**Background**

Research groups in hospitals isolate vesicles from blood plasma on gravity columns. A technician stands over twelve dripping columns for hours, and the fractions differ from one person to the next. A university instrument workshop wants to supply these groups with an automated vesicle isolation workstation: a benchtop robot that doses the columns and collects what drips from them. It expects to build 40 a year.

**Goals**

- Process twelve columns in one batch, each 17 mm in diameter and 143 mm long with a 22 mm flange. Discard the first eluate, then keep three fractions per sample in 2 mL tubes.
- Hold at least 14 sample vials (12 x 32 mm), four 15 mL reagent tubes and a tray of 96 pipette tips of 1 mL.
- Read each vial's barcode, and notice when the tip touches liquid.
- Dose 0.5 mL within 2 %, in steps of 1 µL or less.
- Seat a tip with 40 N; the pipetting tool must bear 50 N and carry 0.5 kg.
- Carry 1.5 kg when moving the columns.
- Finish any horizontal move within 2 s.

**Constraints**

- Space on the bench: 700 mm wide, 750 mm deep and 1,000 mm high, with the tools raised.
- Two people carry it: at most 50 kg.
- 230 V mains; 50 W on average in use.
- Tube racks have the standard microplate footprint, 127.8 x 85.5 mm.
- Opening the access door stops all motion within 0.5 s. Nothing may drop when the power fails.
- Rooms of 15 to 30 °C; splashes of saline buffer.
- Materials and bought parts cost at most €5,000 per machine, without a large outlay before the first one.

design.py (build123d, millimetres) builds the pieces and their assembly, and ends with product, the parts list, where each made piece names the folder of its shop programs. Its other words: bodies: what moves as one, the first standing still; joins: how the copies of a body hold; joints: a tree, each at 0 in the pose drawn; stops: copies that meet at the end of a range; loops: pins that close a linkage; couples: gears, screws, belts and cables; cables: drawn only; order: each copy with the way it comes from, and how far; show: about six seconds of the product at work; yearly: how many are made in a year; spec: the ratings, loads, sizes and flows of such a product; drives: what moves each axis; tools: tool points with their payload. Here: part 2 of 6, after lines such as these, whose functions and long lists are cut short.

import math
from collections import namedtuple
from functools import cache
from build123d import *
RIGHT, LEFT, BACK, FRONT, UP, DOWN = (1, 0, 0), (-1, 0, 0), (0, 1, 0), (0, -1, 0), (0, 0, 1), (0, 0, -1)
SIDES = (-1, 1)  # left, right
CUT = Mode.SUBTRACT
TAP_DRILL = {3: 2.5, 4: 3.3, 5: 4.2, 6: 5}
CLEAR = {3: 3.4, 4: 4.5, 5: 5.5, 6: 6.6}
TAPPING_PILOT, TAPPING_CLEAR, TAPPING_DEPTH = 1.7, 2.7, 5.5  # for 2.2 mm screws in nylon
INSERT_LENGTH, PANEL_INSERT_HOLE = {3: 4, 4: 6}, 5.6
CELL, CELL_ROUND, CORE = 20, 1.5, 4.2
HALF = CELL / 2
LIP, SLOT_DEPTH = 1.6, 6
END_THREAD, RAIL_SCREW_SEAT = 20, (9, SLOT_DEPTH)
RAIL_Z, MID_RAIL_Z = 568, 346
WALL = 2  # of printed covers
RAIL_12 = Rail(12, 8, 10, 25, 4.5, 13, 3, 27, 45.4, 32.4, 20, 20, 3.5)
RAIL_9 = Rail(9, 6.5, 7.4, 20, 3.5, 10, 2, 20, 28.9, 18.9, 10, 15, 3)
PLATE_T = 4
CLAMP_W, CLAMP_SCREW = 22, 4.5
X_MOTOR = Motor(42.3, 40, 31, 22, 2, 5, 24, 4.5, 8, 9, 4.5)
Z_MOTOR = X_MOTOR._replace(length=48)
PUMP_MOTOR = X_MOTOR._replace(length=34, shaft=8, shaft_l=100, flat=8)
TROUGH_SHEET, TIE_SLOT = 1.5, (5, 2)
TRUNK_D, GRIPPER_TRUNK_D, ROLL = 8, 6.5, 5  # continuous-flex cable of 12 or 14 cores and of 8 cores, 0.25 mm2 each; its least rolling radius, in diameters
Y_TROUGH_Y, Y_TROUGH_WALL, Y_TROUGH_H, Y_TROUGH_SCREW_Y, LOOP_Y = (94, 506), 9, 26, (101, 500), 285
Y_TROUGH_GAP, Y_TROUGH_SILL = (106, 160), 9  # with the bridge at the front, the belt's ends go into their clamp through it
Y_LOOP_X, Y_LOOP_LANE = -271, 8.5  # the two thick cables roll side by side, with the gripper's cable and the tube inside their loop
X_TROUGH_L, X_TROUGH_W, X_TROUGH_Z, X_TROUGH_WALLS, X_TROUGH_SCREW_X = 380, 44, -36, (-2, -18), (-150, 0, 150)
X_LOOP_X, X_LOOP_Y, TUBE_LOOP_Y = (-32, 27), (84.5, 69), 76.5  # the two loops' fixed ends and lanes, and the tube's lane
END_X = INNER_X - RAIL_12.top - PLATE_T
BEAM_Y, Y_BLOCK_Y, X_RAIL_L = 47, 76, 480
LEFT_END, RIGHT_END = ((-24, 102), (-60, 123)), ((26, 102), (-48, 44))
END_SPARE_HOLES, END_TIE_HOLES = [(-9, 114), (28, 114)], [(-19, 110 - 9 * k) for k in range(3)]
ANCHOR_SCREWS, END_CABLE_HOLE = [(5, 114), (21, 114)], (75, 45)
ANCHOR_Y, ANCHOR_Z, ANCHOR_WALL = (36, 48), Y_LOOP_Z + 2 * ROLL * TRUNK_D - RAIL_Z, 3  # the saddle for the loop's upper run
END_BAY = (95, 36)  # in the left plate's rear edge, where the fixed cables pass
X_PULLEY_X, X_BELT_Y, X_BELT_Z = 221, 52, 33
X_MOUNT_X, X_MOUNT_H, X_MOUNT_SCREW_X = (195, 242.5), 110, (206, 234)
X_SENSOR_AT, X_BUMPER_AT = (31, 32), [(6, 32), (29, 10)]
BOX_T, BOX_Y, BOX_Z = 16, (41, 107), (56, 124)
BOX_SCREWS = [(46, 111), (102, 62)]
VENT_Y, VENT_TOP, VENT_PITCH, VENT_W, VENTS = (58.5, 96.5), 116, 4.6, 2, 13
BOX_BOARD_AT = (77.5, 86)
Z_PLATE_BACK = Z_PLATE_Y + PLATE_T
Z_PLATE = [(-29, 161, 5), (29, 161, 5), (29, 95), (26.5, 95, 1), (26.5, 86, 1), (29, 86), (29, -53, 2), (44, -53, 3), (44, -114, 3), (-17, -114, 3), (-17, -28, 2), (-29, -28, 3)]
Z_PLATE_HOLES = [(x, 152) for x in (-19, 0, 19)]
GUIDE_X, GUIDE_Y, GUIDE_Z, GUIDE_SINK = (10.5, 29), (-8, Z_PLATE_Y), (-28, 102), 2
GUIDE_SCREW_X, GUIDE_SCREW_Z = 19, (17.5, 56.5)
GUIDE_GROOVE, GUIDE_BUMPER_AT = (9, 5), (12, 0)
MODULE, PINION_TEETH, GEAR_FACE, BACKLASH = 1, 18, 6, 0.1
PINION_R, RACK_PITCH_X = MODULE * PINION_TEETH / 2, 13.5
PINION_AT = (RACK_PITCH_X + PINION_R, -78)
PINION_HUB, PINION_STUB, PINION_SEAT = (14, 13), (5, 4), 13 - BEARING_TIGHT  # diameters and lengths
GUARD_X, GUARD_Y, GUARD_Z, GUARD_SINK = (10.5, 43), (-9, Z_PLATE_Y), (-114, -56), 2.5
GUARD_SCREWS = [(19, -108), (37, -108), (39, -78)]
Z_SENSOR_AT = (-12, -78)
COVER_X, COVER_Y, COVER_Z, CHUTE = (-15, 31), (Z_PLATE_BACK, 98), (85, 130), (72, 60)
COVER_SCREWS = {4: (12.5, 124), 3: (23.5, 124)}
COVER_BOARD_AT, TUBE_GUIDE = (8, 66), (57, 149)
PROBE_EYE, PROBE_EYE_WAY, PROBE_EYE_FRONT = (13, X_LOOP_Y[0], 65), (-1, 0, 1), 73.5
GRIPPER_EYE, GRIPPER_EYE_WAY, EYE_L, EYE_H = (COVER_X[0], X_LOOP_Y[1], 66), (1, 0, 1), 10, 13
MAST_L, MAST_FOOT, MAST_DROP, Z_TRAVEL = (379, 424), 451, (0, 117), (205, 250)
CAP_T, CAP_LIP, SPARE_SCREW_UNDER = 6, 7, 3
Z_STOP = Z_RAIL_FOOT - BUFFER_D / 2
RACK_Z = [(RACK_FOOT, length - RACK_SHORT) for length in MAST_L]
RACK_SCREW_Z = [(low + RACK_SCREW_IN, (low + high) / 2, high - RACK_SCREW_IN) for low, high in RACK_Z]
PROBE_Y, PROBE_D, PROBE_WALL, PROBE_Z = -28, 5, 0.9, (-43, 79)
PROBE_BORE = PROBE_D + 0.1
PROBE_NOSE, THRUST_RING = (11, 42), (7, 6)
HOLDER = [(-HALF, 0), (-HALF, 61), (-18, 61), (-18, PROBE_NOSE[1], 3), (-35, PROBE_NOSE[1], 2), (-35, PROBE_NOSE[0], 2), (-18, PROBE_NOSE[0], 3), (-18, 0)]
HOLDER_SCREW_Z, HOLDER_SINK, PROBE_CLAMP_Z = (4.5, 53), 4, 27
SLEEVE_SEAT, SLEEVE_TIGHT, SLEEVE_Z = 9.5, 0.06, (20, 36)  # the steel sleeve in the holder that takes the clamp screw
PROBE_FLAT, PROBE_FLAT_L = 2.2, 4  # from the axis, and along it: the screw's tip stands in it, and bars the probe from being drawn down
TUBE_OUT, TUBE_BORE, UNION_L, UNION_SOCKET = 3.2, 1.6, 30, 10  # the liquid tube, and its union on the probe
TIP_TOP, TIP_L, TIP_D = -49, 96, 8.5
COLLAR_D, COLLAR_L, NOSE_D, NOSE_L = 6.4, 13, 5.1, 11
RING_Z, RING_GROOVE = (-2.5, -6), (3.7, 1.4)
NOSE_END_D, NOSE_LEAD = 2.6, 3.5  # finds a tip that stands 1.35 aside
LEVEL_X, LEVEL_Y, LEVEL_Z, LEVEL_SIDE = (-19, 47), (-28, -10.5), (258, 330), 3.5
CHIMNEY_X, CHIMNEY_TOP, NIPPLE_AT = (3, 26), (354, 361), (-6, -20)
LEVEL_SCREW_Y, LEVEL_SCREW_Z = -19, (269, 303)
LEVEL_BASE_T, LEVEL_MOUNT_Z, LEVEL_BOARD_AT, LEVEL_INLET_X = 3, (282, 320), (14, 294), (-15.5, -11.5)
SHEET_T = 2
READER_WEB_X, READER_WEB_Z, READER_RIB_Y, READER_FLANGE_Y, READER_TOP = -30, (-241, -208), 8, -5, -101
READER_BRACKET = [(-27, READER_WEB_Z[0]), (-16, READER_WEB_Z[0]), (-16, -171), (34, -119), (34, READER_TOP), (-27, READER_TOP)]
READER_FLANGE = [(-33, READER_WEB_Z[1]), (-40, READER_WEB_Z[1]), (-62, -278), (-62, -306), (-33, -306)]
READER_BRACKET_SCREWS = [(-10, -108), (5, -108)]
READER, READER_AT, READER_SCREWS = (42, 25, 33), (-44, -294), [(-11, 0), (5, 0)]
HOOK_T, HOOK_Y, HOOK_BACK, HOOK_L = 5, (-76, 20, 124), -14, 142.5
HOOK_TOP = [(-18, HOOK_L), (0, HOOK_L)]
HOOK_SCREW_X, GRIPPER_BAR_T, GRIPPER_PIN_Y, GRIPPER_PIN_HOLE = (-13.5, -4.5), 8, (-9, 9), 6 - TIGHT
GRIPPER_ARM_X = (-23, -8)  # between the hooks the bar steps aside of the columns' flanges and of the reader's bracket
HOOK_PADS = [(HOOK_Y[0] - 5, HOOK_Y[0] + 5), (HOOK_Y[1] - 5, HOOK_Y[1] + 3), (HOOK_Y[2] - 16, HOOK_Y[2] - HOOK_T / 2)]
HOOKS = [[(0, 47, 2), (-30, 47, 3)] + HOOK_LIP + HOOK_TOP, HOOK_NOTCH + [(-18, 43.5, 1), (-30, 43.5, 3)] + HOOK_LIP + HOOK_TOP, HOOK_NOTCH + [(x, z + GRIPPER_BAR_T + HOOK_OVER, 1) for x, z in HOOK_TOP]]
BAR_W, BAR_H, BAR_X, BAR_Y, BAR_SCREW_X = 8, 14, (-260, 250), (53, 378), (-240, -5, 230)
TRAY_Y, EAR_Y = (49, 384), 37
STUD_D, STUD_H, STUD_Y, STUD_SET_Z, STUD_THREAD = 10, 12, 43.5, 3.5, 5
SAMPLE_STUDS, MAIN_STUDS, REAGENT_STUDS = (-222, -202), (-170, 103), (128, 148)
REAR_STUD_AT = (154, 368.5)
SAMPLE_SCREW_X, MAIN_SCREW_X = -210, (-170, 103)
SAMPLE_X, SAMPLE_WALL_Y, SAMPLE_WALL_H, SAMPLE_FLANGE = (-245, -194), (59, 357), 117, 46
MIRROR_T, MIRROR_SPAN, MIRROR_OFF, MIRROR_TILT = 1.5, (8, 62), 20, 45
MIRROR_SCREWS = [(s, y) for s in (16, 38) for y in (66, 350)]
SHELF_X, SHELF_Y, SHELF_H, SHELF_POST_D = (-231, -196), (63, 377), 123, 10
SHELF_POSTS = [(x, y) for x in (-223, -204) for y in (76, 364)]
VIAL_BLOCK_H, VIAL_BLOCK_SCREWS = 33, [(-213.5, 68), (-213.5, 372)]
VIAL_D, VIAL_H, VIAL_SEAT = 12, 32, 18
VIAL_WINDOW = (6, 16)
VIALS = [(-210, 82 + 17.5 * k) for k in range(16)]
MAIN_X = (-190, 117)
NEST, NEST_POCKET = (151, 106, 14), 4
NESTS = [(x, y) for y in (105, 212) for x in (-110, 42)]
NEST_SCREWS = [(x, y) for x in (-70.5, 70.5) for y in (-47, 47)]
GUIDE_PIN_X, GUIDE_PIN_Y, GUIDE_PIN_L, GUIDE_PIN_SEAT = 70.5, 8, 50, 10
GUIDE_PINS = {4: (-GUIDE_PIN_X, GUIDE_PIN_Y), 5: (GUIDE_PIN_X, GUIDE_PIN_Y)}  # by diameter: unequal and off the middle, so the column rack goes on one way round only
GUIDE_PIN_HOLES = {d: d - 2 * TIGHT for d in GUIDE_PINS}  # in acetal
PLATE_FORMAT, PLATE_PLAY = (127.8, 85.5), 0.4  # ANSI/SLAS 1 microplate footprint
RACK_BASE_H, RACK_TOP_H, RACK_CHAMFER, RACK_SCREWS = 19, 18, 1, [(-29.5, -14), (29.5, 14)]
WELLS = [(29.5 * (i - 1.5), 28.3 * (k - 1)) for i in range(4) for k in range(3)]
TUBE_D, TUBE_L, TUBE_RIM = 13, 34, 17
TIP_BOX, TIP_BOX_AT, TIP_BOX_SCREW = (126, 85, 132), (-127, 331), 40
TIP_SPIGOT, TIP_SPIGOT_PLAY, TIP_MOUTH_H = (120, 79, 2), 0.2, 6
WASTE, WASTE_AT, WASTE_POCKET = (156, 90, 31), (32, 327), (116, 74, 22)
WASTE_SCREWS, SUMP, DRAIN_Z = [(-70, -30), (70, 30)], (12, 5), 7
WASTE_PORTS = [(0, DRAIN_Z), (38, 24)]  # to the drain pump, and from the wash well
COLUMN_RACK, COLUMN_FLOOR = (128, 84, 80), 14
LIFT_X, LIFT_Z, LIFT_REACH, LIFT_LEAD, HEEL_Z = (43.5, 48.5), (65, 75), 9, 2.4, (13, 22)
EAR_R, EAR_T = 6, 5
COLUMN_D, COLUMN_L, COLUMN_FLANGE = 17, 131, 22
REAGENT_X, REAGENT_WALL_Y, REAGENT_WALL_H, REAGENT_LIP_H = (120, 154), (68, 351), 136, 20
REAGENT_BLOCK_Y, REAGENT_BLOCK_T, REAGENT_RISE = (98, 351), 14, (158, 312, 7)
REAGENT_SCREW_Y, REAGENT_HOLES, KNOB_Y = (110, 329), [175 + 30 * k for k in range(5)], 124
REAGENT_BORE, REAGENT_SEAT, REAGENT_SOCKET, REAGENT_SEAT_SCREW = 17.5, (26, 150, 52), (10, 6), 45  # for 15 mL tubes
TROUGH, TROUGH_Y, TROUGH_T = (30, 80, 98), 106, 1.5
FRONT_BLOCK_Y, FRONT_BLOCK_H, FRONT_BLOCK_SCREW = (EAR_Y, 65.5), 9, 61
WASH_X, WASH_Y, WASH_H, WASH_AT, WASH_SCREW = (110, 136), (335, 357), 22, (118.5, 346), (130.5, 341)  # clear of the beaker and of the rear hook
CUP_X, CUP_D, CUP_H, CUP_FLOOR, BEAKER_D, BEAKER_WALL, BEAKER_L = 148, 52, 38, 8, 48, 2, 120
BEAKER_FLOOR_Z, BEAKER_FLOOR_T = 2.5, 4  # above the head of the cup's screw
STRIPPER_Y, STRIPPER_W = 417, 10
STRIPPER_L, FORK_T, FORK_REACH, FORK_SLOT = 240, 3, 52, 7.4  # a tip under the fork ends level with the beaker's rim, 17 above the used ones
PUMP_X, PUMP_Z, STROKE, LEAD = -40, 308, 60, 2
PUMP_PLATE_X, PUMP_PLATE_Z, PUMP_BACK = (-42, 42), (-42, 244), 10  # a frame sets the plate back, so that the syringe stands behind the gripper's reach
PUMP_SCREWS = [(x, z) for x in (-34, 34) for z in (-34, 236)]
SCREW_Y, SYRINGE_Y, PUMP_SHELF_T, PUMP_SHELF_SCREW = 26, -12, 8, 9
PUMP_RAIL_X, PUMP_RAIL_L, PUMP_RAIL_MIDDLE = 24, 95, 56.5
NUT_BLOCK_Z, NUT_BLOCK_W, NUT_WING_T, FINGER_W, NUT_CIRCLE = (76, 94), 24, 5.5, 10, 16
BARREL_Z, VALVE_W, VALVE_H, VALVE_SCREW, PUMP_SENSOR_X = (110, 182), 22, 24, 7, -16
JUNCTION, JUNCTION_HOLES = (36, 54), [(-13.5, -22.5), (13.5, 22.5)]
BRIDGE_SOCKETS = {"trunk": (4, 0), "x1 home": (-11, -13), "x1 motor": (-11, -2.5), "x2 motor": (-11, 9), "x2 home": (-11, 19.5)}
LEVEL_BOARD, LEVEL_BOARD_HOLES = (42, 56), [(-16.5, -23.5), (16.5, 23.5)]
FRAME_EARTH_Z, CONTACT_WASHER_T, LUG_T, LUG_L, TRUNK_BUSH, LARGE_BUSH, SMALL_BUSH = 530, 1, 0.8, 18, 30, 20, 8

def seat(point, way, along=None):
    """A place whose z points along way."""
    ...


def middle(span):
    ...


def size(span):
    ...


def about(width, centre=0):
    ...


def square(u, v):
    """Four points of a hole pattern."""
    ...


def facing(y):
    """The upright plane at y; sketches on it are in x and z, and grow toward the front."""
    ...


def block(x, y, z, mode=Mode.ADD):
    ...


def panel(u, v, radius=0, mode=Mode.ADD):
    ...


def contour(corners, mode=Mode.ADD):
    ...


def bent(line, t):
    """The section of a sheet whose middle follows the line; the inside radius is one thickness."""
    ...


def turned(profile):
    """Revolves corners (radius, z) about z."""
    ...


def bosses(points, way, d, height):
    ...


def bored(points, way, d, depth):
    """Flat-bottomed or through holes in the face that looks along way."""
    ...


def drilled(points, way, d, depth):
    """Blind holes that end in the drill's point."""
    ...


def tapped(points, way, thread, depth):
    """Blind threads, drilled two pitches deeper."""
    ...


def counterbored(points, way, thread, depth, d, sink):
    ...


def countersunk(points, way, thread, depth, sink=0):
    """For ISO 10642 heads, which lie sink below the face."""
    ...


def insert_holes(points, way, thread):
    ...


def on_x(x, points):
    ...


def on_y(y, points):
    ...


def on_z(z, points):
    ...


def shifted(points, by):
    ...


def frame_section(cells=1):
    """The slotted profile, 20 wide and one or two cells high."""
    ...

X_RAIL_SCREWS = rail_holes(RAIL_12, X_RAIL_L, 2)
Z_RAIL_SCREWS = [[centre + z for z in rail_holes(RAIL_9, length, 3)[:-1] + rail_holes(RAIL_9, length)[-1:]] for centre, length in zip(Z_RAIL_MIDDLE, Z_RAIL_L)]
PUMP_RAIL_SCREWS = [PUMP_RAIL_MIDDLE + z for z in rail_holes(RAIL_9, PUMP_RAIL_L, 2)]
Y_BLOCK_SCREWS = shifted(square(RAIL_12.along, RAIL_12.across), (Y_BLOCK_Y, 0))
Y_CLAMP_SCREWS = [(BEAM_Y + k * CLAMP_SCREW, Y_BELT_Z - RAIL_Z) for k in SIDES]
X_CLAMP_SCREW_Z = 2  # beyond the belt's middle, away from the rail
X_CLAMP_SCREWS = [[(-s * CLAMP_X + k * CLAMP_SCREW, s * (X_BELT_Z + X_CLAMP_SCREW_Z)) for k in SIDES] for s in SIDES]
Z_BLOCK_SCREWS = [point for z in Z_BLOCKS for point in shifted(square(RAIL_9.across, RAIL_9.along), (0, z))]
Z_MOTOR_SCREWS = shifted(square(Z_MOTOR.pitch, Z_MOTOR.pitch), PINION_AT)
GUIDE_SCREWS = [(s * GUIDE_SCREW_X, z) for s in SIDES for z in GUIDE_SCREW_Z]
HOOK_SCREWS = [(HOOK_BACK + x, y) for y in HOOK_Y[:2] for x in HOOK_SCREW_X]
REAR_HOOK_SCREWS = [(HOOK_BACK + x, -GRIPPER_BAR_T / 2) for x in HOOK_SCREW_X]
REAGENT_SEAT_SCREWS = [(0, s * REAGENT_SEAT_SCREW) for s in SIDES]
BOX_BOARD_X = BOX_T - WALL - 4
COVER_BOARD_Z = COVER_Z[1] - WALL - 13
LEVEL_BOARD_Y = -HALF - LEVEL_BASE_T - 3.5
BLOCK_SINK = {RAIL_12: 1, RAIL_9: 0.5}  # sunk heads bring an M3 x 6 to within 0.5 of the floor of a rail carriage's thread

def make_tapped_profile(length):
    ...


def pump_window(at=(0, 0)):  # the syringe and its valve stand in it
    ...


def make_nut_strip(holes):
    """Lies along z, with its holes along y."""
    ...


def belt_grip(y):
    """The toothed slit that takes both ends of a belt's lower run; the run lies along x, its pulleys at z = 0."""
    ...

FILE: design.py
def make_y_trough():  # keeps the bridge's cable loop off the belt; the side panel is its other wall
    t = TROUGH_SHEET
    with BuildPart() as trough:
        with BuildSketch(facing(Y_TROUGH_Y[1])):
            bent([(1 - HALF, t / 2), (Y_TROUGH_WALL, t / 2), (Y_TROUGH_WALL, Y_TROUGH_H)], t)
        extrude(amount=size(Y_TROUGH_Y))
        bored([(0, y, t) for y in Y_TROUGH_SCREW_Y], UP, CLEAR[4], t)
        with BuildSketch(Plane.YZ.offset(Y_TROUGH_WALL)):  # the gap for the belt's clamp, and slots for the tie on the loop's fixed end
            panel(Y_TROUGH_GAP, (Y_TROUGH_SILL, 2 * Y_TROUGH_H), 5)
            with Locations((LOOP_Y + TIE_SLOT[0], Y_TROUGH_H - 11)), GridLocations(1, 10, 1, 2):
                SlotOverall(*TIE_SLOT)
        extrude(amount=t, both=True, mode=CUT)
    return trough.part


# ---- Bridge ----

def make_bridge_beam():
    with BuildPart() as beam:
        with BuildSketch(Plane.YZ):
            frame_section(2)
        extrude(amount=END_X, both=True)
        for s in SIDES:
            bored([(s * END_X, 0, z) for z in about(CELL)], (s, 0, 0), 5, END_THREAD)
        bored([(x, -HALF, 0) for x in X_RAIL_SCREWS], FRONT, 3, HALF)
    return beam.part


def make_end_plate(side):
    """x = 0 is the face that looks at the beam."""
    outward, inward = (side, 0, 0), (-side, 0, 0)
    with BuildPart() as plate:
        with BuildSketch(Plane.YZ):
            panel(*(LEFT_END if side < 0 else RIGHT_END), 4)
            if side < 0:  # the box's seat, and ways for the carriages' cables and for the box's plug
                panel(BOX_Y, (BOX_Z[0], LEFT_END[1][1]), 3)
                with Locations(END_CABLE_HOLE):
                    Circle(LARGE_BUSH / 2, mode=CUT)
                panel((END_BAY[0], BOX_Y[1] + 4), (END_BAY[1], BOX_Z[0]), 3, CUT)
                panel(about(30, BOX_BOARD_AT[0]), about(14, BOX_BOARD_AT[1] + BRIDGE_SOCKETS["trunk"][0] + 2), 2, CUT)
        extrude(amount=PLATE_T, dir=outward)
        countersunk([(side * PLATE_T, BEAM_Y, z) for z in about(CELL)], outward, 5, PLATE_T)
        countersunk(on_x(0, Y_BLOCK_SCREWS), inward, 3, PLATE_T, BLOCK_SINK[RAIL_12])
        bored(on_x(0, Y_CLAMP_SCREWS + [X_SENSOR_AT]), inward, 3, PLATE_T)
        if side < 0:
            bored(on_x(0, BOX_SCREWS), inward, 3, PLATE_T)
            countersunk(on_x(0, ANCHOR_SCREWS), inward, 4, PLATE_T)
            bored(on_x(0, END_SPARE_HOLES[:1]), inward, 6.6, PLATE_T)
            bored(on_x(0, END_SPARE_HOLES[1:]), inward, 3.4, PLATE_T)
            bored(on_x(0, END_TIE_HOLES), inward, 2.5, PLATE_T)
    return plate.part


def make_left_end_plate():
    return make_end_plate(-1)


def make_right_end_plate():
    return make_end_plate(1)


def make_x_motor_plate():  # carries one belt's motor and the other's idler
    with BuildPart() as plate:
        with BuildSketch(facing(PLATE_T)):
            panel([x - X_PULLEY_X for x in X_MOUNT_X], about(X_MOUNT_H), 3)
            with Locations((0, X_BELT_Z)):
                Circle(X_MOTOR.pilot / 2 + 0.1, mode=CUT)  # NEMA 17 pilot
            with Locations((0, -X_BELT_Z)):
                SlotOverall(12, CLEAR[5], mode=CUT)
        extrude(amount=PLATE_T)
        countersunk(on_y(0, shifted(square(X_MOTOR.pitch, X_MOTOR.pitch), (0, X_BELT_Z))), FRONT, 3, PLATE_T)
        bored([(x - X_PULLEY_X, 0, -HALF) for x in X_MOUNT_SCREW_X], FRONT, CLEAR[4], PLATE_T)
    return plate.part


def make_bridge_box():
    with BuildPart() as box:
        with BuildSketch(Plane.YZ):
            panel(BOX_Y, BOX_Z, 3)
        extrude(amount=BOX_T)
        block((0, BOX_T - WALL), (BOX_Y[0] + WALL, BOX_Y[1] - WALL), (BOX_Z[0] + WALL, BOX_Z[1] - WALL), CUT)
        for k in range(VENTS):
            block((BOX_T - WALL, BOX_T), VENT_Y, about(VENT_W, VENT_TOP - k * VENT_PITCH), CUT)
        block((0, 10), about(36, BOX_BOARD_AT[0]), (BOX_Z[0], BOX_Z[0] + WALL), CUT)  # cable way
        block((0, 10), (BOX_Y[0], BOX_Y[0] + WALL), about(8, BOX_Z[0] + 7), CUT)  # cable way
        bosses(on_x(0, BOX_SCREWS), RIGHT, 9, BOX_T)
        counterbored(on_x(BOX_T, BOX_SCREWS), RIGHT, 3, BOX_T, 6.5, 4)
        posts = on_x(BOX_BOARD_X, shifted([(v, u) for u, v in JUNCTION_HOLES], BOX_BOARD_AT))
        bosses(posts, RIGHT, 7, BOX_T - BOX_BOARD_X)
        bored(posts, LEFT, TAPPING_PILOT, TAPPING_DEPTH)
    return box.part


def make_cable_anchor():  # the moving end of the bridge's cable loop is laid into its saddle and tied
    (first, top), (last, _), (front, rear) = *ANCHOR_SCREWS, ANCHOR_Y
    outer, inner = about(2 * Y_LOOP_LANE + 0.5, Y_LOOP_X + END_X + PLATE_T)
    floor = ANCHOR_Z - TRUNK_D / 2 - GRIPPER_TRUNK_D
    low, high = floor - ANCHOR_WALL, ANCHOR_Z + TRUNK_D / 2
    with BuildPart() as anchor:
        with BuildSketch(Plane.YZ):
            contour([(first - 6, top + 6, 3), (last + 5, top + 6, 3), (rear, high), (rear, low), (front, low), (first - 6, top - 8, 3)])
        extrude(amount=-9)
        with BuildSketch(facing(rear)):
            contour([(0, low), (0, high), (inner, high, 1), (inner, floor, 1), (outer, floor, 1), (outer, high, 1), (outer - ANCHOR_WALL, high, 1), (outer - ANCHOR_WALL, low, 3)])
        extrude(amount=rear - front)
        block(about(TIE_SLOT[1], inner + ANCHOR_WALL), about(TIE_SLOT[0], middle(ANCHOR_Y)), (low, high), CUT)
        insert_holes(on_x(0, ANCHOR_SCREWS), RIGHT, 4)
    return anchor.part


def make_x_trough():  # both carriages' cable loops roll in it, above the Z motors
    t, (front, rear) = TROUGH_SHEET, X_TROUGH_WALLS
    floor, back = X_TROUGH_Z + t / 2, X_TROUGH_W - t / 2
    with BuildPart() as trough:
        with BuildSketch(Plane.YZ):
            bent([(t / 2, front), (t / 2, floor), (back, floor), (back, rear)], t)
        extrude(amount=X_TROUGH_L / 2, both=True)
        bored([(x, t, -HALF) for x in X_TROUGH_SCREW_X], BACK, CLEAR[4], t)
        with BuildSketch(Plane.XY.offset(floor)):  # ties hold the loops' fixed ends
            for s, x, sides in zip(SIDES, X_LOOP_X, ((TUBE_LOOP_Y - TUBE_OUT / 2, X_LOOP_Y[0] + TRUNK_D / 2), about(GRIPPER_TRUNK_D, X_LOOP_Y[1]))):
                with Locations(*[(x + s * TIE_SLOT[0], y + k * TIE_SLOT[1] / 2 - BEAM_Y - HALF) for k, y in zip(SIDES, sides)]):
                    SlotOverall(*TIE_SLOT)
        extrude(amount=t, both=True, mode=CUT)
    return trough.part


# ---- Carriages ----

def make_z_plate():
    with BuildPart() as plate:
        with BuildSketch(facing(PLATE_T)):
            contour(Z_PLATE)
            with Locations(PINION_AT):
                Circle(Z_MOTOR.pilot / 2 + 0.1, mode=CUT)  # NEMA 17 pilot
        extrude(amount=PLATE_T)
        countersunk(on_y(0, square(RAIL_12.along, RAIL_12.across)), FRONT, 3, PLATE_T, BLOCK_SINK[RAIL_12])
        countersunk(on_y(PLATE_T, Z_BLOCK_SCREWS), BACK, 3, PLATE_T, BLOCK_SINK[RAIL_9])
        countersunk(on_y(0, Z_MOTOR_SCREWS + [COVER_SCREWS[3]]), FRONT, 3, PLATE_T)
        countersunk(on_y(0, [COVER_SCREWS[4]]), FRONT, 4, PLATE_T)
        bored(on_y(0, X_CLAMP_SCREWS[0] + X_CLAMP_SCREWS[1] + GUARD_SCREWS + [Z_SENSOR_AT]), FRONT, 3, PLATE_T)
        bored(on_y(0, GUIDE_SCREWS + READER_BRACKET_SCREWS), FRONT, 4, PLATE_T)
        bored(on_y(0, Z_PLATE_HOLES), FRONT, CLEAR[5], PLATE_T)
    return plate.part


X_CLAMP_BODY = 16.5


def make_x_clamp():
    belt = X_BELT_Y - Z_PLATE_BACK
    with BuildPart() as clamp:
        with BuildSketch(Plane.YZ):
            contour([(0, -12), (belt + 4, -12), (belt + 4, -1.5), (X_CLAMP_BODY, -1.5), (X_CLAMP_BODY, 6), (0, 6)])
        extrude(amount=CLAMP_W / 2, both=True)
        belt_grip((belt - 3.5, belt + 4))
        bored([(k * CLAMP_SCREW, 0, X_CLAMP_SCREW_Z) for k in SIDES], FRONT, CLEAR[3], X_CLAMP_BODY)
    return clamp.part


def make_guide_block(side):
    inner, outer = (side * x for x in GUIDE_X)
    with BuildPart() as guide:
        with BuildSketch(facing(GUIDE_Y[1])):
            contour([(inner, GUIDE_Z[0]), (outer, GUIDE_Z[0], 4), (outer, GUIDE_Z[1], 4), (inner, GUIDE_Z[1])])
        extrude(amount=size(GUIDE_Y), dir=FRONT)
        counterbored([(side * GUIDE_SCREW_X, GUIDE_Y[0], z) for z in GUIDE_SCREW_Z], FRONT, 4, size(GUIDE_Y), 8, GUIDE_SINK)
        if side > 0:  # room for the rack
            block((inner, inner + GUIDE_GROOVE[1]), about(GUIDE_GROOVE[0]), GUIDE_Z, CUT)
    return guide.part


def make_left_guide():
    return make_guide_block(-1)


def make_right_guide():
    return make_guide_block(1)


PINION_SHOULDER, PINION_ROOM = GEAR_FACE / 2 + 1, PINION_R + 2.5 * MODULE


def make_pinion_guard():
    x, z = PINION_AT
    with BuildPart() as guard:
        with BuildSketch(facing(GUARD_Y[1])):
            panel(GUARD_X, GUARD_Z, 2)
        extrude(amount=size(GUARD_Y))
        with BuildSketch(facing(GUARD_Y[1])):  # room for pinion and rack
            edge = GUARD_X[0] + GUIDE_GROOVE[1]
            with Locations(PINION_AT):
                Circle(PINION_ROOM)
            panel((GUARD_X[0], edge), GUARD_Z)
        extrude(amount=GUARD_Y[1] + PINION_SHOULDER, mode=CUT)
        bored([(x, -PINION_SHOULDER, z)], BACK, PINION_SEAT, PINION_STUB[1])  # N7 seat of a 695 bearing
        bored([(x, GUARD_Y[0], z)], FRONT, 11.5, size(GUARD_Y))
        counterbored(on_y(GUARD_Y[0], GUARD_SCREWS), FRONT, 3, size(GUARD_Y), 6, GUARD_SINK)
    return guard.part


def make_pinion():
    (hub, hub_l), (stub, stub_l), angle = PINION_HUB, PINION_STUB, math.radians(20)
    base, root, tip = PINION_R * math.cos(angle), PINION_R - 1.25 * MODULE, PINION_R + MODULE
    half = (math.pi * MODULE - BACKLASH) / (4 * PINION_R) + math.tan(angle) - angle

    def flank(r, hand):
        roll = math.acos(min(1, base / r))
        turn = hand * (half - math.tan(roll) + roll)
        return r * math.cos(turn), r * math.sin(turn)

    with BuildPart() as pinion:
        top = hub_l + GEAR_FACE + 1
        turned([(0, 0), (hub / 2, 0), (hub / 2, hub_l), (3.5, hub_l), (3.5, top), (stub / 2, top), (stub / 2, top + stub_l - 0.4), (stub / 2 - 0.4, top + stub_l), (0, top + stub_l)])
        with BuildSketch() as tooth:
            with BuildLine():
                for hand in SIDES:
                    Spline(*[flank(base + (tip - base) * (k / 4) ** 2, hand) for k in range(5)])
                Polyline(flank(base, -1), flank(root - 1, -1), flank(root - 1, 1), flank(base, 1))
                ThreePointArc(flank(tip, -1), (tip, 0), flank(tip, 1))
            make_face()
        with BuildSketch(Plane.XY.offset(hub_l)) as wheel:
            Circle(root)
            with PolarLocations(0, PINION_TEETH):
                add(tooth.sketch)
        extrude(wheel.sketch, amount=GEAR_FACE)
        drilled([(0, 0, 0)], DOWN, Z_MOTOR.shaft, hub_l + 4.5)
        bored([(0, hub / 2, hub_l / 2)], BACK, 3, hub / 2)
    return pinion.part


def make_carriage_cover():
    (front, rear), (low, high), (step, bottom) = COVER_Y, COVER_Z, CHUTE
    with BuildPart() as cover:
        with BuildSketch(Plane.YZ.offset(COVER_X[0])):
            contour([(front, bottom), (step, bottom), (step, low, 20), (rear, low), (rear, high), (front, high)])
        extrude(amount=size(COVER_X))
        block((COVER_X[0] + WALL, COVER_X[1] - WALL), (front, rear - WALL), (bottom, high - WALL), CUT)
        block((7, COVER_X[1] - WALL), (front, front + 10), (high - 12, high - WALL))
        for thread, point in COVER_SCREWS.items():
            insert_holes(on_y(front, [point]), FRONT, thread)
        posts = on_z(COVER_BOARD_Z, shifted([(-u, v) for u, v in JUNCTION_HOLES], COVER_BOARD_AT))
        bosses(posts, UP, 7, high - WALL - COVER_BOARD_Z)
        bored(posts, DOWN, TAPPING_PILOT, TAPPING_DEPTH + 1)
    return cover.part


def cable_eye(at, way, d):
    """The bore through an eye, and the gap by which its cable snaps in from below."""
    with Locations(seat(at, way, BACK if way[0] > 0 else FRONT)):
        Cylinder(d / 2 + 0.1, 2 * EYE_L, mode=CUT)
        Box(0.8 * d, EYE_H, 2 * EYE_L, align=(Align.CENTER, Align.MAX, Align.CENTER), mode=CUT)


def make_probe_cover():
    (front, rear), (low, high), (x, y, z) = COVER_Y, COVER_Z, PROBE_EYE
    with BuildPart() as cover:
        add(make_carriage_cover())
        block(COVER_X, (front, TUBE_GUIDE[0]), (high, TUBE_GUIDE[1]))
        block((COVER_X[0] + WALL, COVER_X[1]), (front + WALL, front + 19), (high + 9, high + 15), CUT)
        block((COVER_X[0] + WALL, 3), (front + WALL, front + 14), (high - WALL, TUBE_GUIDE[1]), CUT)  # tube and cable drop through
        block(about(8, x), (rear - 6, rear), (z, low + 10))  # finger down to the loop's eye
        with Locations(seat((x, middle((PROBE_EYE_FRONT, rear)), z), PROBE_EYE_WAY, BACK)):
            Box(rear - PROBE_EYE_FRONT, EYE_H, EYE_L)
        cable_eye(PROBE_EYE, PROBE_EYE_WAY, TRUNK_D)
        cable_eye((x, TUBE_LOOP_Y, z), PROBE_EYE_WAY, TUBE_OUT)
    return cover.part


def make_gripper_cover():
    with BuildPart() as cover:
        add(make_carriage_cover())
        with Locations(seat(GRIPPER_EYE, GRIPPER_EYE_WAY)):
            Cylinder(EYE_H / 2, EYE_L)
        cable_eye(GRIPPER_EYE, GRIPPER_EYE_WAY, GRIPPER_TRUNK_D)
    return cover.part


# ---- Masts ----

def make_mast(k=0):
    with BuildPart() as mast:
        add(make_tapped_profile(MAST_L[k]))
        bored([(-HALF, 0, z) for z in RACK_SCREW_Z[k]], LEFT, CLEAR[3], CELL)
    return mast.part


def make_gripper_mast():
    return make_mast(1)


def make_z_nut_strip(k=0):  # its play in the slot sets the rack's mesh
    return make_nut_strip(Z_RAIL_SCREWS[k] + [Z_STOP])


def make_gripper_nut_strip():
    return make_z_nut_strip(1)


RACK_FIRST_GAP = PINION_AT[1] + RAIL_Z - MAST_FOOT - 10 * math.pi * MODULE
RACK_GAPS = [int((high - RACK_FIRST_GAP) / (math.pi * MODULE)) for _, high in RACK_Z]


def make_rack(k=0):  # lies in the mast's right slot
    back, tip, root = HALF - SLOT_DEPTH, RACK_PITCH_X + MODULE, RACK_PITCH_X - 1.25 * MODULE
    half, lean = (math.pi * MODULE + BACKLASH) / 4, math.tan(math.radians(20))
    with BuildPart() as rack:
        block((back, tip), about(GEAR_FACE), RACK_Z[k])
        with BuildSketch(Plane.XZ):
            with Locations(*[(0, RACK_FIRST_GAP + n * math.pi * MODULE) for n in range(RACK_GAPS[k])]):
                Polygon(*[(x, s * (half + (x - RACK_PITCH_X) * lean)) for x, s in ((root, -1), (tip, -1), (tip, 1), (root, 1))], align=None)
        extrude(amount=GEAR_FACE, both=True, mode=CUT)
        tapped([(back, 0, z) for z in RACK_SCREW_Z[k]], LEFT, 3, 5)
    return rack.part


def make_gripper_rack():
    return make_rack(1)


def make_mast_cap():
    with BuildPart() as cap:
        with BuildSketch():
            panel(about(CELL), (-HALF, HALF + CAP_LIP), CELL_ROUND)
        extrude(amount=CAP_T)
        block(about(8), (HALF + CAP_LIP - 1, HALF + RAIL_9.top - 1), (0, CAP_T))  # lands on the upper rail carriage
        countersunk([(0, 0, CAP_T)], UP, 5, CAP_T)
    return cap.part


# ---- Probe ----

def make_probe_holder():  # insulates the probe from the mast
    nose = min(corner[0] for corner in HOLDER)
    with BuildPart() as holder:
        with BuildSketch(Plane.YZ):
            contour(HOLDER)
        extrude(amount=HALF, both=True)
        bored([(0, PROBE_Y, PROBE_Z[1])], UP, PROBE_BORE, PROBE_Z[1])
        bored([(0, PROBE_Y, PROBE_NOSE[0])], DOWN, THRUST_RING[0] + 0.2, THRUST_RING[1])
        bored([(0, PROBE_Y, PROBE_NOSE[1])], UP, SLEEVE_SEAT, PROBE_NOSE[1] - SLEEVE_Z[0])
        bored([(0, nose, PROBE_CLAMP_Z)], FRONT, CLEAR[3], PROBE_Y - nose)
        counterbored([(0, HOLDER[2][0], z) for z in HOLDER_SCREW_Z], FRONT, 4, -HALF - HOLDER[2][0], 7.5, HOLDER_SINK)
    return holder.part


def make_clamp_sleeve():  # pressed onto its shoulder in the holder; screw, sleeve and probe clamp metal on metal
    r, length = (SLEEVE_SEAT + SLEEVE_TIGHT) / 2, size(SLEEVE_Z)
    with BuildPart() as sleeve:
        turned([(PROBE_BORE / 2, 0), (r - 0.5, 0), (r, 0.5), (r, length), (PROBE_BORE / 2, length)])
        bored([(0, -r, PROBE_CLAMP_Z - SLEEVE_Z[0])], FRONT, 3, r)
    return sleeve.part


def make_probe_tube():  # carries the liquid from the union to the cone, which is welded on all round
    with BuildPart() as tube:
        with BuildSketch():
            Circle(PROBE_D / 2)
            Circle(PROBE_D / 2 - PROBE_WALL, mode=CUT)
        extrude(amount=size(PROBE_Z))
        block(about(PROBE_D), (-PROBE_D / 2, -PROBE_FLAT), about(PROBE_FLAT_L, PROBE_CLAMP_Z - PROBE_Z[0]), CUT)
    return tube.part


def make_thrust_ring():  # takes the force that seats a tip into the holder
    d, length = THRUST_RING
    with BuildPart() as ring:
        with BuildSketch():
            Circle(d / 2)
            Circle(d / 2 - PROBE_WALL, mode=CUT)
        extrude(amount=length)
    return ring.part


def make_tip_cone():
    """z = 0 is the shoulder that the tip is pressed against."""
    (groove, width), nose = RING_GROOVE, NOSE_D / 2
    grooves = [corner for z in RING_Z[::-1] for corner in ((nose, z - width / 2), (groove / 2, z - width / 2), (groove / 2, z + width / 2), (nose, z + width / 2))]
    with BuildPart() as cone:
        turned([(0, -NOSE_L), (NOSE_END_D / 2, -NOSE_L), (nose, NOSE_LEAD - NOSE_L), *grooves, (nose, 0), (COLLAR_D / 2, 0), (COLLAR_D / 2, COLLAR_L), (0, COLLAR_L)])
        bored([(0, 0, COLLAR_L)], UP, PROBE_D + 0.05, TIP_TOP + COLLAR_L - PROBE_Z[0])
        bored([(0, 0, COLLAR_L)], UP, TUBE_BORE, COLLAR_L + NOSE_L)
    return cone.part

def make_level_box():
    (front, back), (left, right), (low, high) = LEVEL_Y, LEVEL_X, LEVEL_Z
    with BuildPart() as box:
        with BuildSketch(facing(back)):
            panel(LEVEL_X, LEVEL_Z, 3)
        extrude(amount=size(LEVEL_Y))
        with BuildSketch(Plane.YZ.offset(CHIMNEY_X[0])):
            contour([(front, high), (back, high), (back, CHIMNEY_TOP[1]), (front + 9, CHIMNEY_TOP[1]), (front, CHIMNEY_TOP[0])])
        extrude(amount=size(CHIMNEY_X))
        bosses([(*NIPPLE_AT, low)], DOWN, 11, 6)
        block((left + LEVEL_SIDE, right - LEVEL_SIDE), (front + WALL, back), (low + WALL, high - WALL), CUT)
        block((CHIMNEY_X[0] + WALL, CHIMNEY_X[1] - WALL), (front + WALL, back), (high - WALL, CHIMNEY_TOP[0] - 1), CUT)
        bored([(*NIPPLE_AT, low - 6)], DOWN, 7, 6 + WALL)
        block(LEVEL_INLET_X, (front + WALL, back), (high - WALL, high), CUT)  # tube and cable come in from above
        for x, way in ((left, LEFT), (right, RIGHT)):
            screws = [(x, LEVEL_SCREW_Y, z) for z in LEVEL_SCREW_Z]
            bored(screws, way, TAPPING_CLEAR, LEVEL_SIDE)
            bored(screws, way, 5, 2)
    return box.part


def make_level_base():
    left, right = LEVEL_X[0] + LEVEL_SIDE + 0.2, LEVEL_X[1] - LEVEL_SIDE - 0.2
    face = -HALF - LEVEL_BASE_T
    with BuildPart() as base:
        block((left, right), (face, -HALF), (LEVEL_Z[0] + WALL + 0.3, LEVEL_Z[1] - WALL - 0.3))
        for x, inward, way in ((left, 6, LEFT), (right, -6, RIGHT)):
            for z in LEVEL_SCREW_Z:
                block((x, x + inward), (LEVEL_SCREW_Y - 4, face), about(8, z))
            bored([(x, LEVEL_SCREW_Y, z) for z in LEVEL_SCREW_Z], way, TAPPING_PILOT, 6)
        countersunk([(0, face, z) for z in LEVEL_MOUNT_Z], FRONT, 4, LEVEL_BASE_T)
        posts = on_y(LEVEL_BOARD_Y, shifted(LEVEL_BOARD_HOLES, LEVEL_BOARD_AT))
        bosses(posts, BACK, 7, face - LEVEL_BOARD_Y)
        bored(posts, FRONT, TAPPING_PILOT, TAPPING_DEPTH)
    return base.part


def make_reader_bracket():
    t, back = SHEET_T, Z_PLATE_BACK + SHEET_T / 2
    corner = [(READER_BRACKET[0][0] + 2, back), (READER_WEB_X, back)]
    with BuildPart() as bracket:
        with BuildSketch(Plane.XY.offset(READER_WEB_Z[0])):
            bent(corner + [(READER_WEB_X, READER_FLANGE_Y), (READER_FLANGE[0][0] - 2, READER_FLANGE_Y)], t)
        extrude(amount=size(READER_WEB_Z))
        with BuildSketch(Plane.XY.offset(READER_WEB_Z[1])):  # the web runs on as a rib along the narrow arm
            bent(corner + [(READER_WEB_X, READER_RIB_Y)], t)
        extrude(amount=READER_TOP - READER_WEB_Z[1])
        for y, outline in ((back, READER_BRACKET), (READER_FLANGE_Y, READER_FLANGE)):
            with BuildSketch(facing(y)):
                contour(outline)
            extrude(amount=t / 2, both=True)
        bored(on_y(back + t / 2, READER_BRACKET_SCREWS), BACK, CLEAR[4], t)
        bored(on_y(READER_FLANGE_Y + t / 2, shifted(READER_SCREWS, READER_AT)), BACK, CLEAR[3], t)
    return bracket.part


# ---- Gripper ----

def make_gripper_bar():
    left, (bay, right), (front, centre, rear) = HOOK_BACK + HOOK_TOP[0][0], GRIPPER_ARM_X, HOOK_PADS
    bays = [corner for end, start in ((rear[0], centre[1]), (centre[0], front[1])) for corner in ((left, end, 1), (bay, end, 2), (bay, start, 2), (left, start, 1))]
    with BuildPart() as bar:
        with BuildSketch():
            contour([(left, front[0], 2), (right, front[0], 2), (right, -16, 4), (HALF, -16, 4), (HALF, 16, 4), (HOOK_BACK, 16, 4), (HOOK_BACK, rear[1]), (left, rear[1]), *bays])
        extrude(amount=-GRIPPER_BAR_T)
        bored([(0, 0, 0)], UP, CLEAR[5], GRIPPER_BAR_T)
        bored([(0, y, 0) for y in GRIPPER_PIN_Y], UP, GRIPPER_PIN_HOLE, GRIPPER_BAR_T)  # two pins in opposite slots of the mast hold the hooks in line within 1.1 mm
        bored(on_z(0, HOOK_SCREWS), UP, CLEAR[3], GRIPPER_BAR_T)
        tapped(on_y(rear[1], REAR_HOOK_SCREWS), BACK, 3, 9)
    return bar.part


def make_hook(outline, from_behind=False):
    with BuildPart() as hook:
        with BuildSketch(Plane.XZ):
            contour(outline)
        extrude(amount=HOOK_T / 2, both=True)
        if from_behind:
            countersunk([(x, HOOK_T / 2, HOOK_L + GRIPPER_BAR_T / 2) for x in HOOK_SCREW_X], BACK, 3, HOOK_T)
        else:
            tapped([(x, 0, HOOK_L) for x in HOOK_SCREW_X], UP, 3, 9)
    return hook.part


def make_front_hook():
    return make_hook(HOOKS[0])


def make_middle_hook():
    return make_hook(HOOKS[1])


def make_rear_hook():  # carries nothing with the rack of twelve columns
    return make_hook(HOOKS[2], from_behind=True)


# ---- Deck ----

TRAY_SCREW_X = (SAMPLE_SCREW_X, *MAIN_SCREW_X, CUP_X)


def make_deck_bar():
    with BuildPart() as bar:
        block(BAR_X, about(BAR_W), (0, BAR_H))
        tapped([(x, 0, 0) for x in BAR_SCREW_X], DOWN, 4, 8)
        tapped([(x, 0, BAR_H) for x in TRAY_SCREW_X], UP, 4, 7)
    return bar.part


def make_tray_stud():
    with BuildPart() as stud:
        bosses([(0, 0, 0)], UP, STUD_D, STUD_H)
        bored([(0, 0, STUD_H)], UP, 4, STUD_THREAD)
        bored([(0, 0, STUD_H)], UP, TAP_DRILL[4], STUD_H)
        bored([(0, -STUD_D / 2, STUD_SET_Z)], FRONT, 4, STUD_D)
    return stud.part


MIRROR_PLANE = Plane(origin=(SAMPLE_X[0], 0, SAMPLE_WALL_H), x_dir=LEFT, z_dir=UP).rotated((0, MIRROR_TILT, 0))  # middle of the sample tray's flange


def on_flange(height):
    return [MIRROR_PLANE.from_local_coords((s, -y, height)) for s, y in MIRROR_SCREWS]


def make_sample_tray():
    t, (wall, right), lip = SHEET_T, SAMPLE_X, MIRROR_PLANE.from_local_coords((SAMPLE_FLANGE, 0, 0))
    with BuildPart() as tray:
        with BuildSketch(facing(SAMPLE_WALL_Y[1])):
            bent([(right, -t / 2), (wall, -t / 2), (wall, SAMPLE_WALL_H), (lip.X, lip.Z)], t)
        extrude(amount=size(SAMPLE_WALL_Y))
        with BuildSketch():
            panel((wall + 5 * t, right), (EAR_Y, TRAY_Y[1]), 5)
        extrude(amount=-t)
        bored(on_z(0, SHELF_POSTS + [(x, STUD_Y) for x in SAMPLE_STUDS] + [(SAMPLE_SCREW_X, BAR_Y[1])]), UP, CLEAR[4], t)
        bored(on_flange(t / 2), MIRROR_PLANE.z_dir, CLEAR[3], t)
    return tray.part


def make_mirror():  # turns the reader's view onto the vials' barcodes
    with BuildPart() as sheet:
        block(MIRROR_SPAN, [-y for y in SAMPLE_WALL_Y], (0, MIRROR_T))
        bored([(s, -y, 0) for s, y in MIRROR_SCREWS], DOWN, CLEAR[3], MIRROR_T)
    return sheet.part


def make_shelf_post():
    with BuildPart() as post:
        bosses([(0, 0, 0)], UP, SHELF_POST_D, SHELF_H)
        tapped([(0, 0, 0)], DOWN, 4, 9)
        tapped([(0, 0, SHELF_H)], UP, 4, 9)
    return post.part


def make_shelf():
    with BuildPart() as shelf:
        with BuildSketch():
            panel(SHELF_X, SHELF_Y, 5)
        extrude(amount=SHEET_T)
        bored(on_z(0, SHELF_POSTS + VIAL_BLOCK_SCREWS), DOWN, CLEAR[4], SHEET_T)
    return shelf.part


def make_vial_block():
    with BuildPart() as rack:
        with BuildSketch():
            panel(SHELF_X, SHELF_Y, 5)
        extrude(amount=VIAL_BLOCK_H)
        bored(on_z(VIAL_BLOCK_H, VIALS), UP, VIAL_D + 0.5, VIAL_SEAT)
        for x, y in VIALS:  # each barcode looks through a window at the mirror
            block((SHELF_X[0], x), about(VIAL_WINDOW[0], y), (VIAL_BLOCK_H - VIAL_WINDOW[1], VIAL_BLOCK_H), CUT)
        bored(on_z(0, SHELF_POSTS), DOWN, 9, 3)
        tapped(on_z(0, VIAL_BLOCK_SCREWS), DOWN, 4, 9)
    return rack.part


TIP_BOX_SCREWS = [(s * TIP_BOX_SCREW, 0) for s in SIDES]
TIP_BOX_FIXINGS, NEST_FIXINGS = shifted(TIP_BOX_SCREWS, TIP_BOX_AT), [point for at in NESTS for point in shifted(NEST_SCREWS, at)]


def make_main_tray():
    with BuildPart() as tray:
        with BuildSketch():
            panel(MAIN_X, TRAY_Y, 3)
            for x in MAIN_STUDS:
                panel(about(24, x), (EAR_Y, TRAY_Y[0] + 10), 5)
        extrude(amount=-SHEET_T)
        bored(on_z(0, [(x, STUD_Y) for x in MAIN_STUDS] + [(x, BAR_Y[1]) for x in MAIN_SCREW_X] + shifted(WASTE_SCREWS, WASTE_AT)), UP, CLEAR[4], SHEET_T)
        countersunk(on_z(-SHEET_T, NEST_FIXINGS + TIP_BOX_FIXINGS), DOWN, 3, SHEET_T)
    return tray.part


def make_nest():
    length, width, height = NEST
    with BuildPart() as nest:
        with BuildSketch():
            RectangleRounded(length, width, 2)
        extrude(amount=height)
        with BuildSketch(Plane.XY.offset(height)):
            RectangleRounded(*[side + 2 * PLATE_PLAY for side in PLATE_FORMAT], 3)
        extrude(amount=-NEST_POCKET, mode=CUT)
        counterbored(on_z(height, NEST_SCREWS), UP, 3, height, 4, INSERT_LENGTH[3])
        for d, at in GUIDE_PINS.items():
            bored([(*at, height)], UP, GUIDE_PIN_HOLES[d], height)
    return nest.part


def make_rack_base():
    with BuildPart() as base:
        with BuildSketch():
            RectangleRounded(*PLATE_FORMAT, 3.2)
        extrude(amount=RACK_BASE_H)
        chamfer(base.edges().group_by(Axis.Z)[-1], RACK_CHAMFER)
        bored(on_z(RACK_BASE_H, WELLS), UP, TUBE_D + 0.5, TUBE_L + 1 - RACK_TOP_H)
        counterbored(on_z(0, RACK_SCREWS), DOWN, 4, RACK_BASE_H, 8, 4.5)
    return base.part


def make_rack_top():
    with BuildPart() as top:
        with BuildSketch():
            RectangleRounded(*PLATE_FORMAT, 3.2)
        extrude(amount=RACK_TOP_H)
        bored(on_z(0, WELLS), DOWN, TUBE_D + 0.5, RACK_TOP_H)
        tapped(on_z(0, RACK_SCREWS), DOWN, 4, 11.5)
    return top.part


def make_tip_box():
    length, width, height = TIP_BOX
    with BuildPart() as box:
        with BuildSketch():
            RectangleRounded(length, width, 3)
        extrude(amount=height)
        with BuildSketch(Plane.XY.offset(3)):
            RectangleRounded(length - 2 * WALL, width - 2 * WALL, 1)
        extrude(amount=height - 3 - TIP_MOUTH_H, mode=CUT)
        with BuildSketch(Plane.XY.offset(height)):  # locates the tray's spigot
            Rectangle(*[side + 2 * TIP_SPIGOT_PLAY for side in TIP_SPIGOT[:2]])
        extrude(amount=-TIP_MOUTH_H, mode=CUT)
        chamfer(box.faces().sort_by(Axis.Z)[-1].inner_wires()[0].edges(), 0.6)
        with BuildSketch(Plane.YZ.offset(length / 2)):  # finger grip
            panel((-31, -10), (100, 113), 5)
        extrude(amount=10)
        bosses(on_z(0, TIP_BOX_SCREWS), UP, 10, 8)
        insert_holes(on_z(0, TIP_BOX_SCREWS), DOWN, 3)
    return box.part


def make_waste_vessel():
    (length, width, height), (inner_l, inner_w, depth) = WASTE, WASTE_POCKET
    with BuildPart() as vessel:
        with BuildSketch():
            RectangleRounded(length, width, 4)
        extrude(amount=height)
        with BuildSketch(Plane.XY.offset(height)):
            RectangleRounded(inner_l, inner_w, 8)
        extrude(amount=-depth, mode=CUT)
        with BuildSketch(Plane.XY.offset(height - depth)):  # gutter to the drain
            RectangleRounded(SUMP[0], inner_w, 5)
        extrude(amount=-SUMP[1], mode=CUT)
        bored(on_y(width / 2, WASTE_PORTS), BACK, 5, (width - inner_w) / 2 + 2)
        for d, at in GUIDE_PINS.items():
            drilled([(*at, height)], UP, GUIDE_PIN_HOLES[d], GUIDE_PIN_SEAT + 1)
        tapped(on_z(0, WASTE_SCREWS), DOWN, 4, 9)
    return vessel.part


def make_column_rack():
    (length, width, height), (left, right), (low, high) = COLUMN_RACK, LIFT_X, LIFT_Z
    with BuildPart() as rack:
        with BuildSketch():
            RectangleRounded(length, width, 3)
        extrude(amount=height)
        with BuildSketch():  # ears over the guide pins; turned round, the rack stands on the pins' noses
            RectangleRounded(2 * (GUIDE_PIN_X + EAR_R), 2 * (GUIDE_PIN_Y + EAR_R), EAR_R)
        extrude(amount=EAR_T)
        for z in ((0, COLUMN_FLOOR), (COLUMN_FLOOR + 3, height - 3)):
            block(about(length - 2 * WALL), about(width - 2 * WALL), z, CUT)
        for s in SIDES:  # lugs that drop behind the lips of the front and middle hooks
            with BuildSketch(facing(s * width / 2)):
                contour([(left, low, LIFT_LEAD), (right, low, LIFT_LEAD), (right, high), (left, high)])
            extrude(amount=LIFT_REACH, dir=(0, s, 0))
        block(LIFT_X, (width / 2, width / 2 + LIFT_REACH), HEEL_Z)  # leans on the middle hook's foot, so that the rack hangs level
        bored(on_z(height, WELLS), UP, COLUMN_D + 0.6, 3)
        bored(on_z(COLUMN_FLOOR, WELLS), DOWN, 8, 3)
        for d, at in GUIDE_PINS.items():
            countersunk([(*at, 0)], DOWN, d, EAR_T, -0.3 * d)  # with a lead-in for the pins
    return rack.part


REAGENT_MIDDLE, REAGENT_FACE = middle(REAGENT_X), REAGENT_X[1] - SHEET_T / 2
REAGENT_SCREW_Z = REAGENT_WALL_H - REAGENT_BLOCK_T / 2
REAGENT_SEAT_AT = (REAGENT_FACE - TROUGH[0] / 2, middle((REAGENT_HOLES[0], REAGENT_HOLES[-1])))


def make_reagent_tray():
    t, (left, right), (front, rear) = SHEET_T, REAGENT_X, REAGENT_WALL_Y
    with BuildPart() as tray:
        with BuildSketch(facing(rear)):
            bent([(left, REAGENT_LIP_H), (left, -t / 2), (right, -t / 2), (right, REAGENT_WALL_H)], t)
        extrude(amount=rear - front)
        for x, top in ((left, REAGENT_LIP_H), (right, REAGENT_WALL_H)):  # round upper corners
            fillet(tray.edges().filter_by(Axis.X).filter_by(lambda edge: abs(edge.center().X - x) < t and edge.center().Z > top - t), 8)
        with BuildSketch():
            panel((left + 1.5 * t, right - 1.5 * t), (front - 2 * t, rear + 2 * t))
            panel((left, right + t), (EAR_Y, front - 1.5 * t), 4)
            panel((left, CUP_X + 16), (rear + 1.5 * t, BAR_Y[1] + 16), 4)
        extrude(amount=-t)
        bored(on_z(0, [(x, STUD_Y) for x in REAGENT_STUDS] + [REAR_STUD_AT, (CUP_X, BAR_Y[1]), (REAGENT_MIDDLE, FRONT_BLOCK_SCREW)] + shifted(REAGENT_SEAT_SCREWS, REAGENT_SEAT_AT)), UP, CLEAR[4], t)
        bored([(REAGENT_FACE, y, REAGENT_SCREW_Z) for y in REAGENT_SCREW_Y], LEFT, CLEAR[4], t)
    return tray.part


def make_reagent_block():
    """x = 0 is the face on the tray's wall, z = 0 the underside."""
    width, (front, rear, rise) = TROUGH[0], REAGENT_RISE
    with BuildPart() as rack:
        block((-width, 0), REAGENT_BLOCK_Y, (0, REAGENT_BLOCK_T))
        block((-width, 0), (front, rear), (REAGENT_BLOCK_T, REAGENT_BLOCK_T + rise))
        bored([(-width / 2, y, 0) for y in REAGENT_HOLES], DOWN, REAGENT_BORE, REAGENT_BLOCK_T + rise)
        bored([(-width / 2, KNOB_Y, 0), (WASH_SCREW[0] - REAGENT_FACE, WASH_SCREW[1], 0)], DOWN, 4, REAGENT_BLOCK_T)
        tapped([(0, y, REAGENT_BLOCK_T / 2) for y in REAGENT_SCREW_Y], RIGHT, 4, 9)
    return rack.part


def make_reagent_seat():  # the tubes' points stand in it, 3 mm under the tip's lowest reach
    width, length, height = REAGENT_SEAT
    with BuildPart() as stand:
        with BuildSketch():
            RectangleRounded(width, length, 3)
        extrude(amount=height)
        drilled([(0, y - REAGENT_SEAT_AT[1], height) for y in REAGENT_HOLES], UP, *REAGENT_SOCKET)
        tapped(on_z(0, REAGENT_SEAT_SCREWS), DOWN, 4, 9)
    return stand.part


def make_trough():  # the probe empties what is left in a tip into it
    width, length, height = TROUGH
    with BuildPart() as trough:
        with BuildSketch(Plane.XY.offset(TROUGH_T)):
            RectangleRounded(width, length, 2 * TROUGH_T)
            RectangleRounded(width - 2 * TROUGH_T, length - 2 * TROUGH_T, TROUGH_T, mode=CUT)
        extrude(amount=height - TROUGH_T)
    return trough.part


def make_trough_floor():
    with BuildPart() as floor:
        with BuildSketch():
            RectangleRounded(TROUGH[0] - 2, TROUGH[1] - 2, 2)
        extrude(amount=TROUGH_T)
    return floor.part


def make_trough_stop():
    with BuildPart() as stop:
        with BuildSketch():
            panel((REAGENT_X[0], REAGENT_X[1] + SHEET_T), FRONT_BLOCK_Y, 4)
        extrude(amount=FRONT_BLOCK_H)
        bored([(x, STUD_Y, 0) for x in REAGENT_STUDS], DOWN, 8, 5)
        bored([(REAGENT_MIDDLE, FRONT_BLOCK_SCREW, 0)], DOWN, 4, FRONT_BLOCK_H)
    return stop.part


WASH_SINK, WASH_SPIGOT = 10, 12


def make_wash_well():  # the probe is primed into it; its spigot drains to the waste vessel
    with BuildPart() as well:
        with BuildSketch():
            panel(WASH_X, WASH_Y, 4)
        extrude(amount=WASH_H)
        bosses([(*WASH_AT, 0)], DOWN, 5, WASH_SPIGOT)
        drilled([(*WASH_AT, WASH_H)], UP, 12, WASH_H - 6)
        bored([(*WASH_AT, WASH_H)], UP, 2.5, WASH_H + WASH_SPIGOT)
        counterbored([(*WASH_SCREW, WASH_H)], UP, 4, WASH_H, 7.5, WASH_SINK)
    return well.part


def make_cup():
    r = CUP_D / 2
    with BuildPart() as cup:
        turned([(CLEAR[4] / 2, 0), (r, 0), (r, CUP_H), (BEAKER_D / 2 + 0.2, CUP_H), (BEAKER_D / 2 + 0.2, CUP_FLOOR), (CLEAR[4] / 2, CUP_FLOOR)])
        drilled([(REAR_STUD_AT[0] - CUP_X, REAR_STUD_AT[1] - BAR_Y[1], 0)], DOWN, 8, 4.2)  # over the head of the rear stud's screw
    return cup.part


def make_tip_chute():  # with its floor, a beaker that takes a run's used tips; it lifts out of the cup and leaves by the door
    with BuildPart() as chute:
        with BuildSketch():
            Circle(BEAKER_D / 2)
            Circle(BEAKER_D / 2 - BEAKER_WALL, mode=CUT)
        extrude(amount=BEAKER_L)
    return chute.part


def make_chute_floor():  # cemented in
    with BuildPart() as floor:
        bosses([(0, 0, 0)], UP, BEAKER_D - 2 * BEAKER_WALL - 0.1, BEAKER_FLOOR_T)
    return floor.part


def make_stripper_post():
    with BuildPart() as post:
        block(about(STRIPPER_W), about(STRIPPER_W), (0, STRIPPER_L))
        tapped([(0, 0, 0)], DOWN, 5, 18)
        tapped([(0, 0, STRIPPER_L)], UP, 5, 11)
    return post.part


def make_stripper_fork():
    with BuildPart() as fork:
        with BuildSketch():
            panel(about(CELL), (-FORK_REACH, HALF), 3)
            with Locations((0, -FORK_REACH)):
                SlotOverall(24, FORK_SLOT, rotation=90, mode=CUT)
        extrude(amount=FORK_T)
        bored([(0, 0, 0)], DOWN, CLEAR[5], FORK_T)
    return fork.part


# ---- Syringe pump and electrics ----

VALVE_SCREWS = [(s * VALVE_SCREW, BARREL_Z[1] + VALVE_H / 2) for s in SIDES]
PUMP_SHELF_SCREWS = [(s * PUMP_SHELF_SCREW, PUMP_SHELF_T / 2) for s in SIDES]
PUMP_SENSOR_AT = (PUMP_SENSOR_X, middle(NUT_BLOCK_Z))
VALVE_LEAD_AT = (0, BARREL_Z[1] + 44)


def make_pump_frame():  # also shuts the liquid side off from the electrics
    with BuildPart() as frame:
        with BuildSketch(facing(0)):
            panel(PUMP_PLATE_X, PUMP_PLATE_Z, 4)
            pump_window()
        extrude(amount=PUMP_BACK)
        bored(on_y(0, PUMP_SCREWS), BACK, CLEAR[4], PUMP_BACK)
    return frame.part


def make_pump_plate():
    with BuildPart() as plate:
        with BuildSketch(facing(PLATE_T)):
            panel(PUMP_PLATE_X, PUMP_PLATE_Z, 4)
            panel(about(FINGER_W + 2), (NUT_BLOCK_Z[0] - STROKE - 0.3, NUT_BLOCK_Z[1] + 2), 1, CUT)
        extrude(amount=PLATE_T)
        bored(on_y(0, PUMP_SCREWS), FRONT, 4, PLATE_T)
        bored(on_y(0, [(PUMP_RAIL_X, z) for z in PUMP_RAIL_SCREWS] + [PUMP_SENSOR_AT]), FRONT, 3, PLATE_T)
        bored(on_y(0, VALVE_SCREWS), FRONT, CLEAR[3], PLATE_T)
        bored(on_y(0, [VALVE_LEAD_AT]), FRONT, SMALL_BUSH, PLATE_T)
        countersunk(on_y(0, PUMP_SHELF_SCREWS), FRONT, 4, PLATE_T)
    return plate.part


def make_pump_shelf():
    half = SCREW_Y - PLATE_T
    with BuildPart() as shelf:
        block(about(2 * half), about(2 * half), (0, PUMP_SHELF_T))
        bored([(0, 0, 0)], DOWN, PUMP_MOTOR.pilot + 0.1, PUMP_SHELF_T)  # NEMA 17 pilot
        countersunk(on_z(PUMP_SHELF_T, square(PUMP_MOTOR.pitch, PUMP_MOTOR.pitch)), UP, 3, PUMP_SHELF_T)
        tapped(on_y(-half, PUMP_SHELF_SCREWS), FRONT, 4, 9)
    return shelf.part
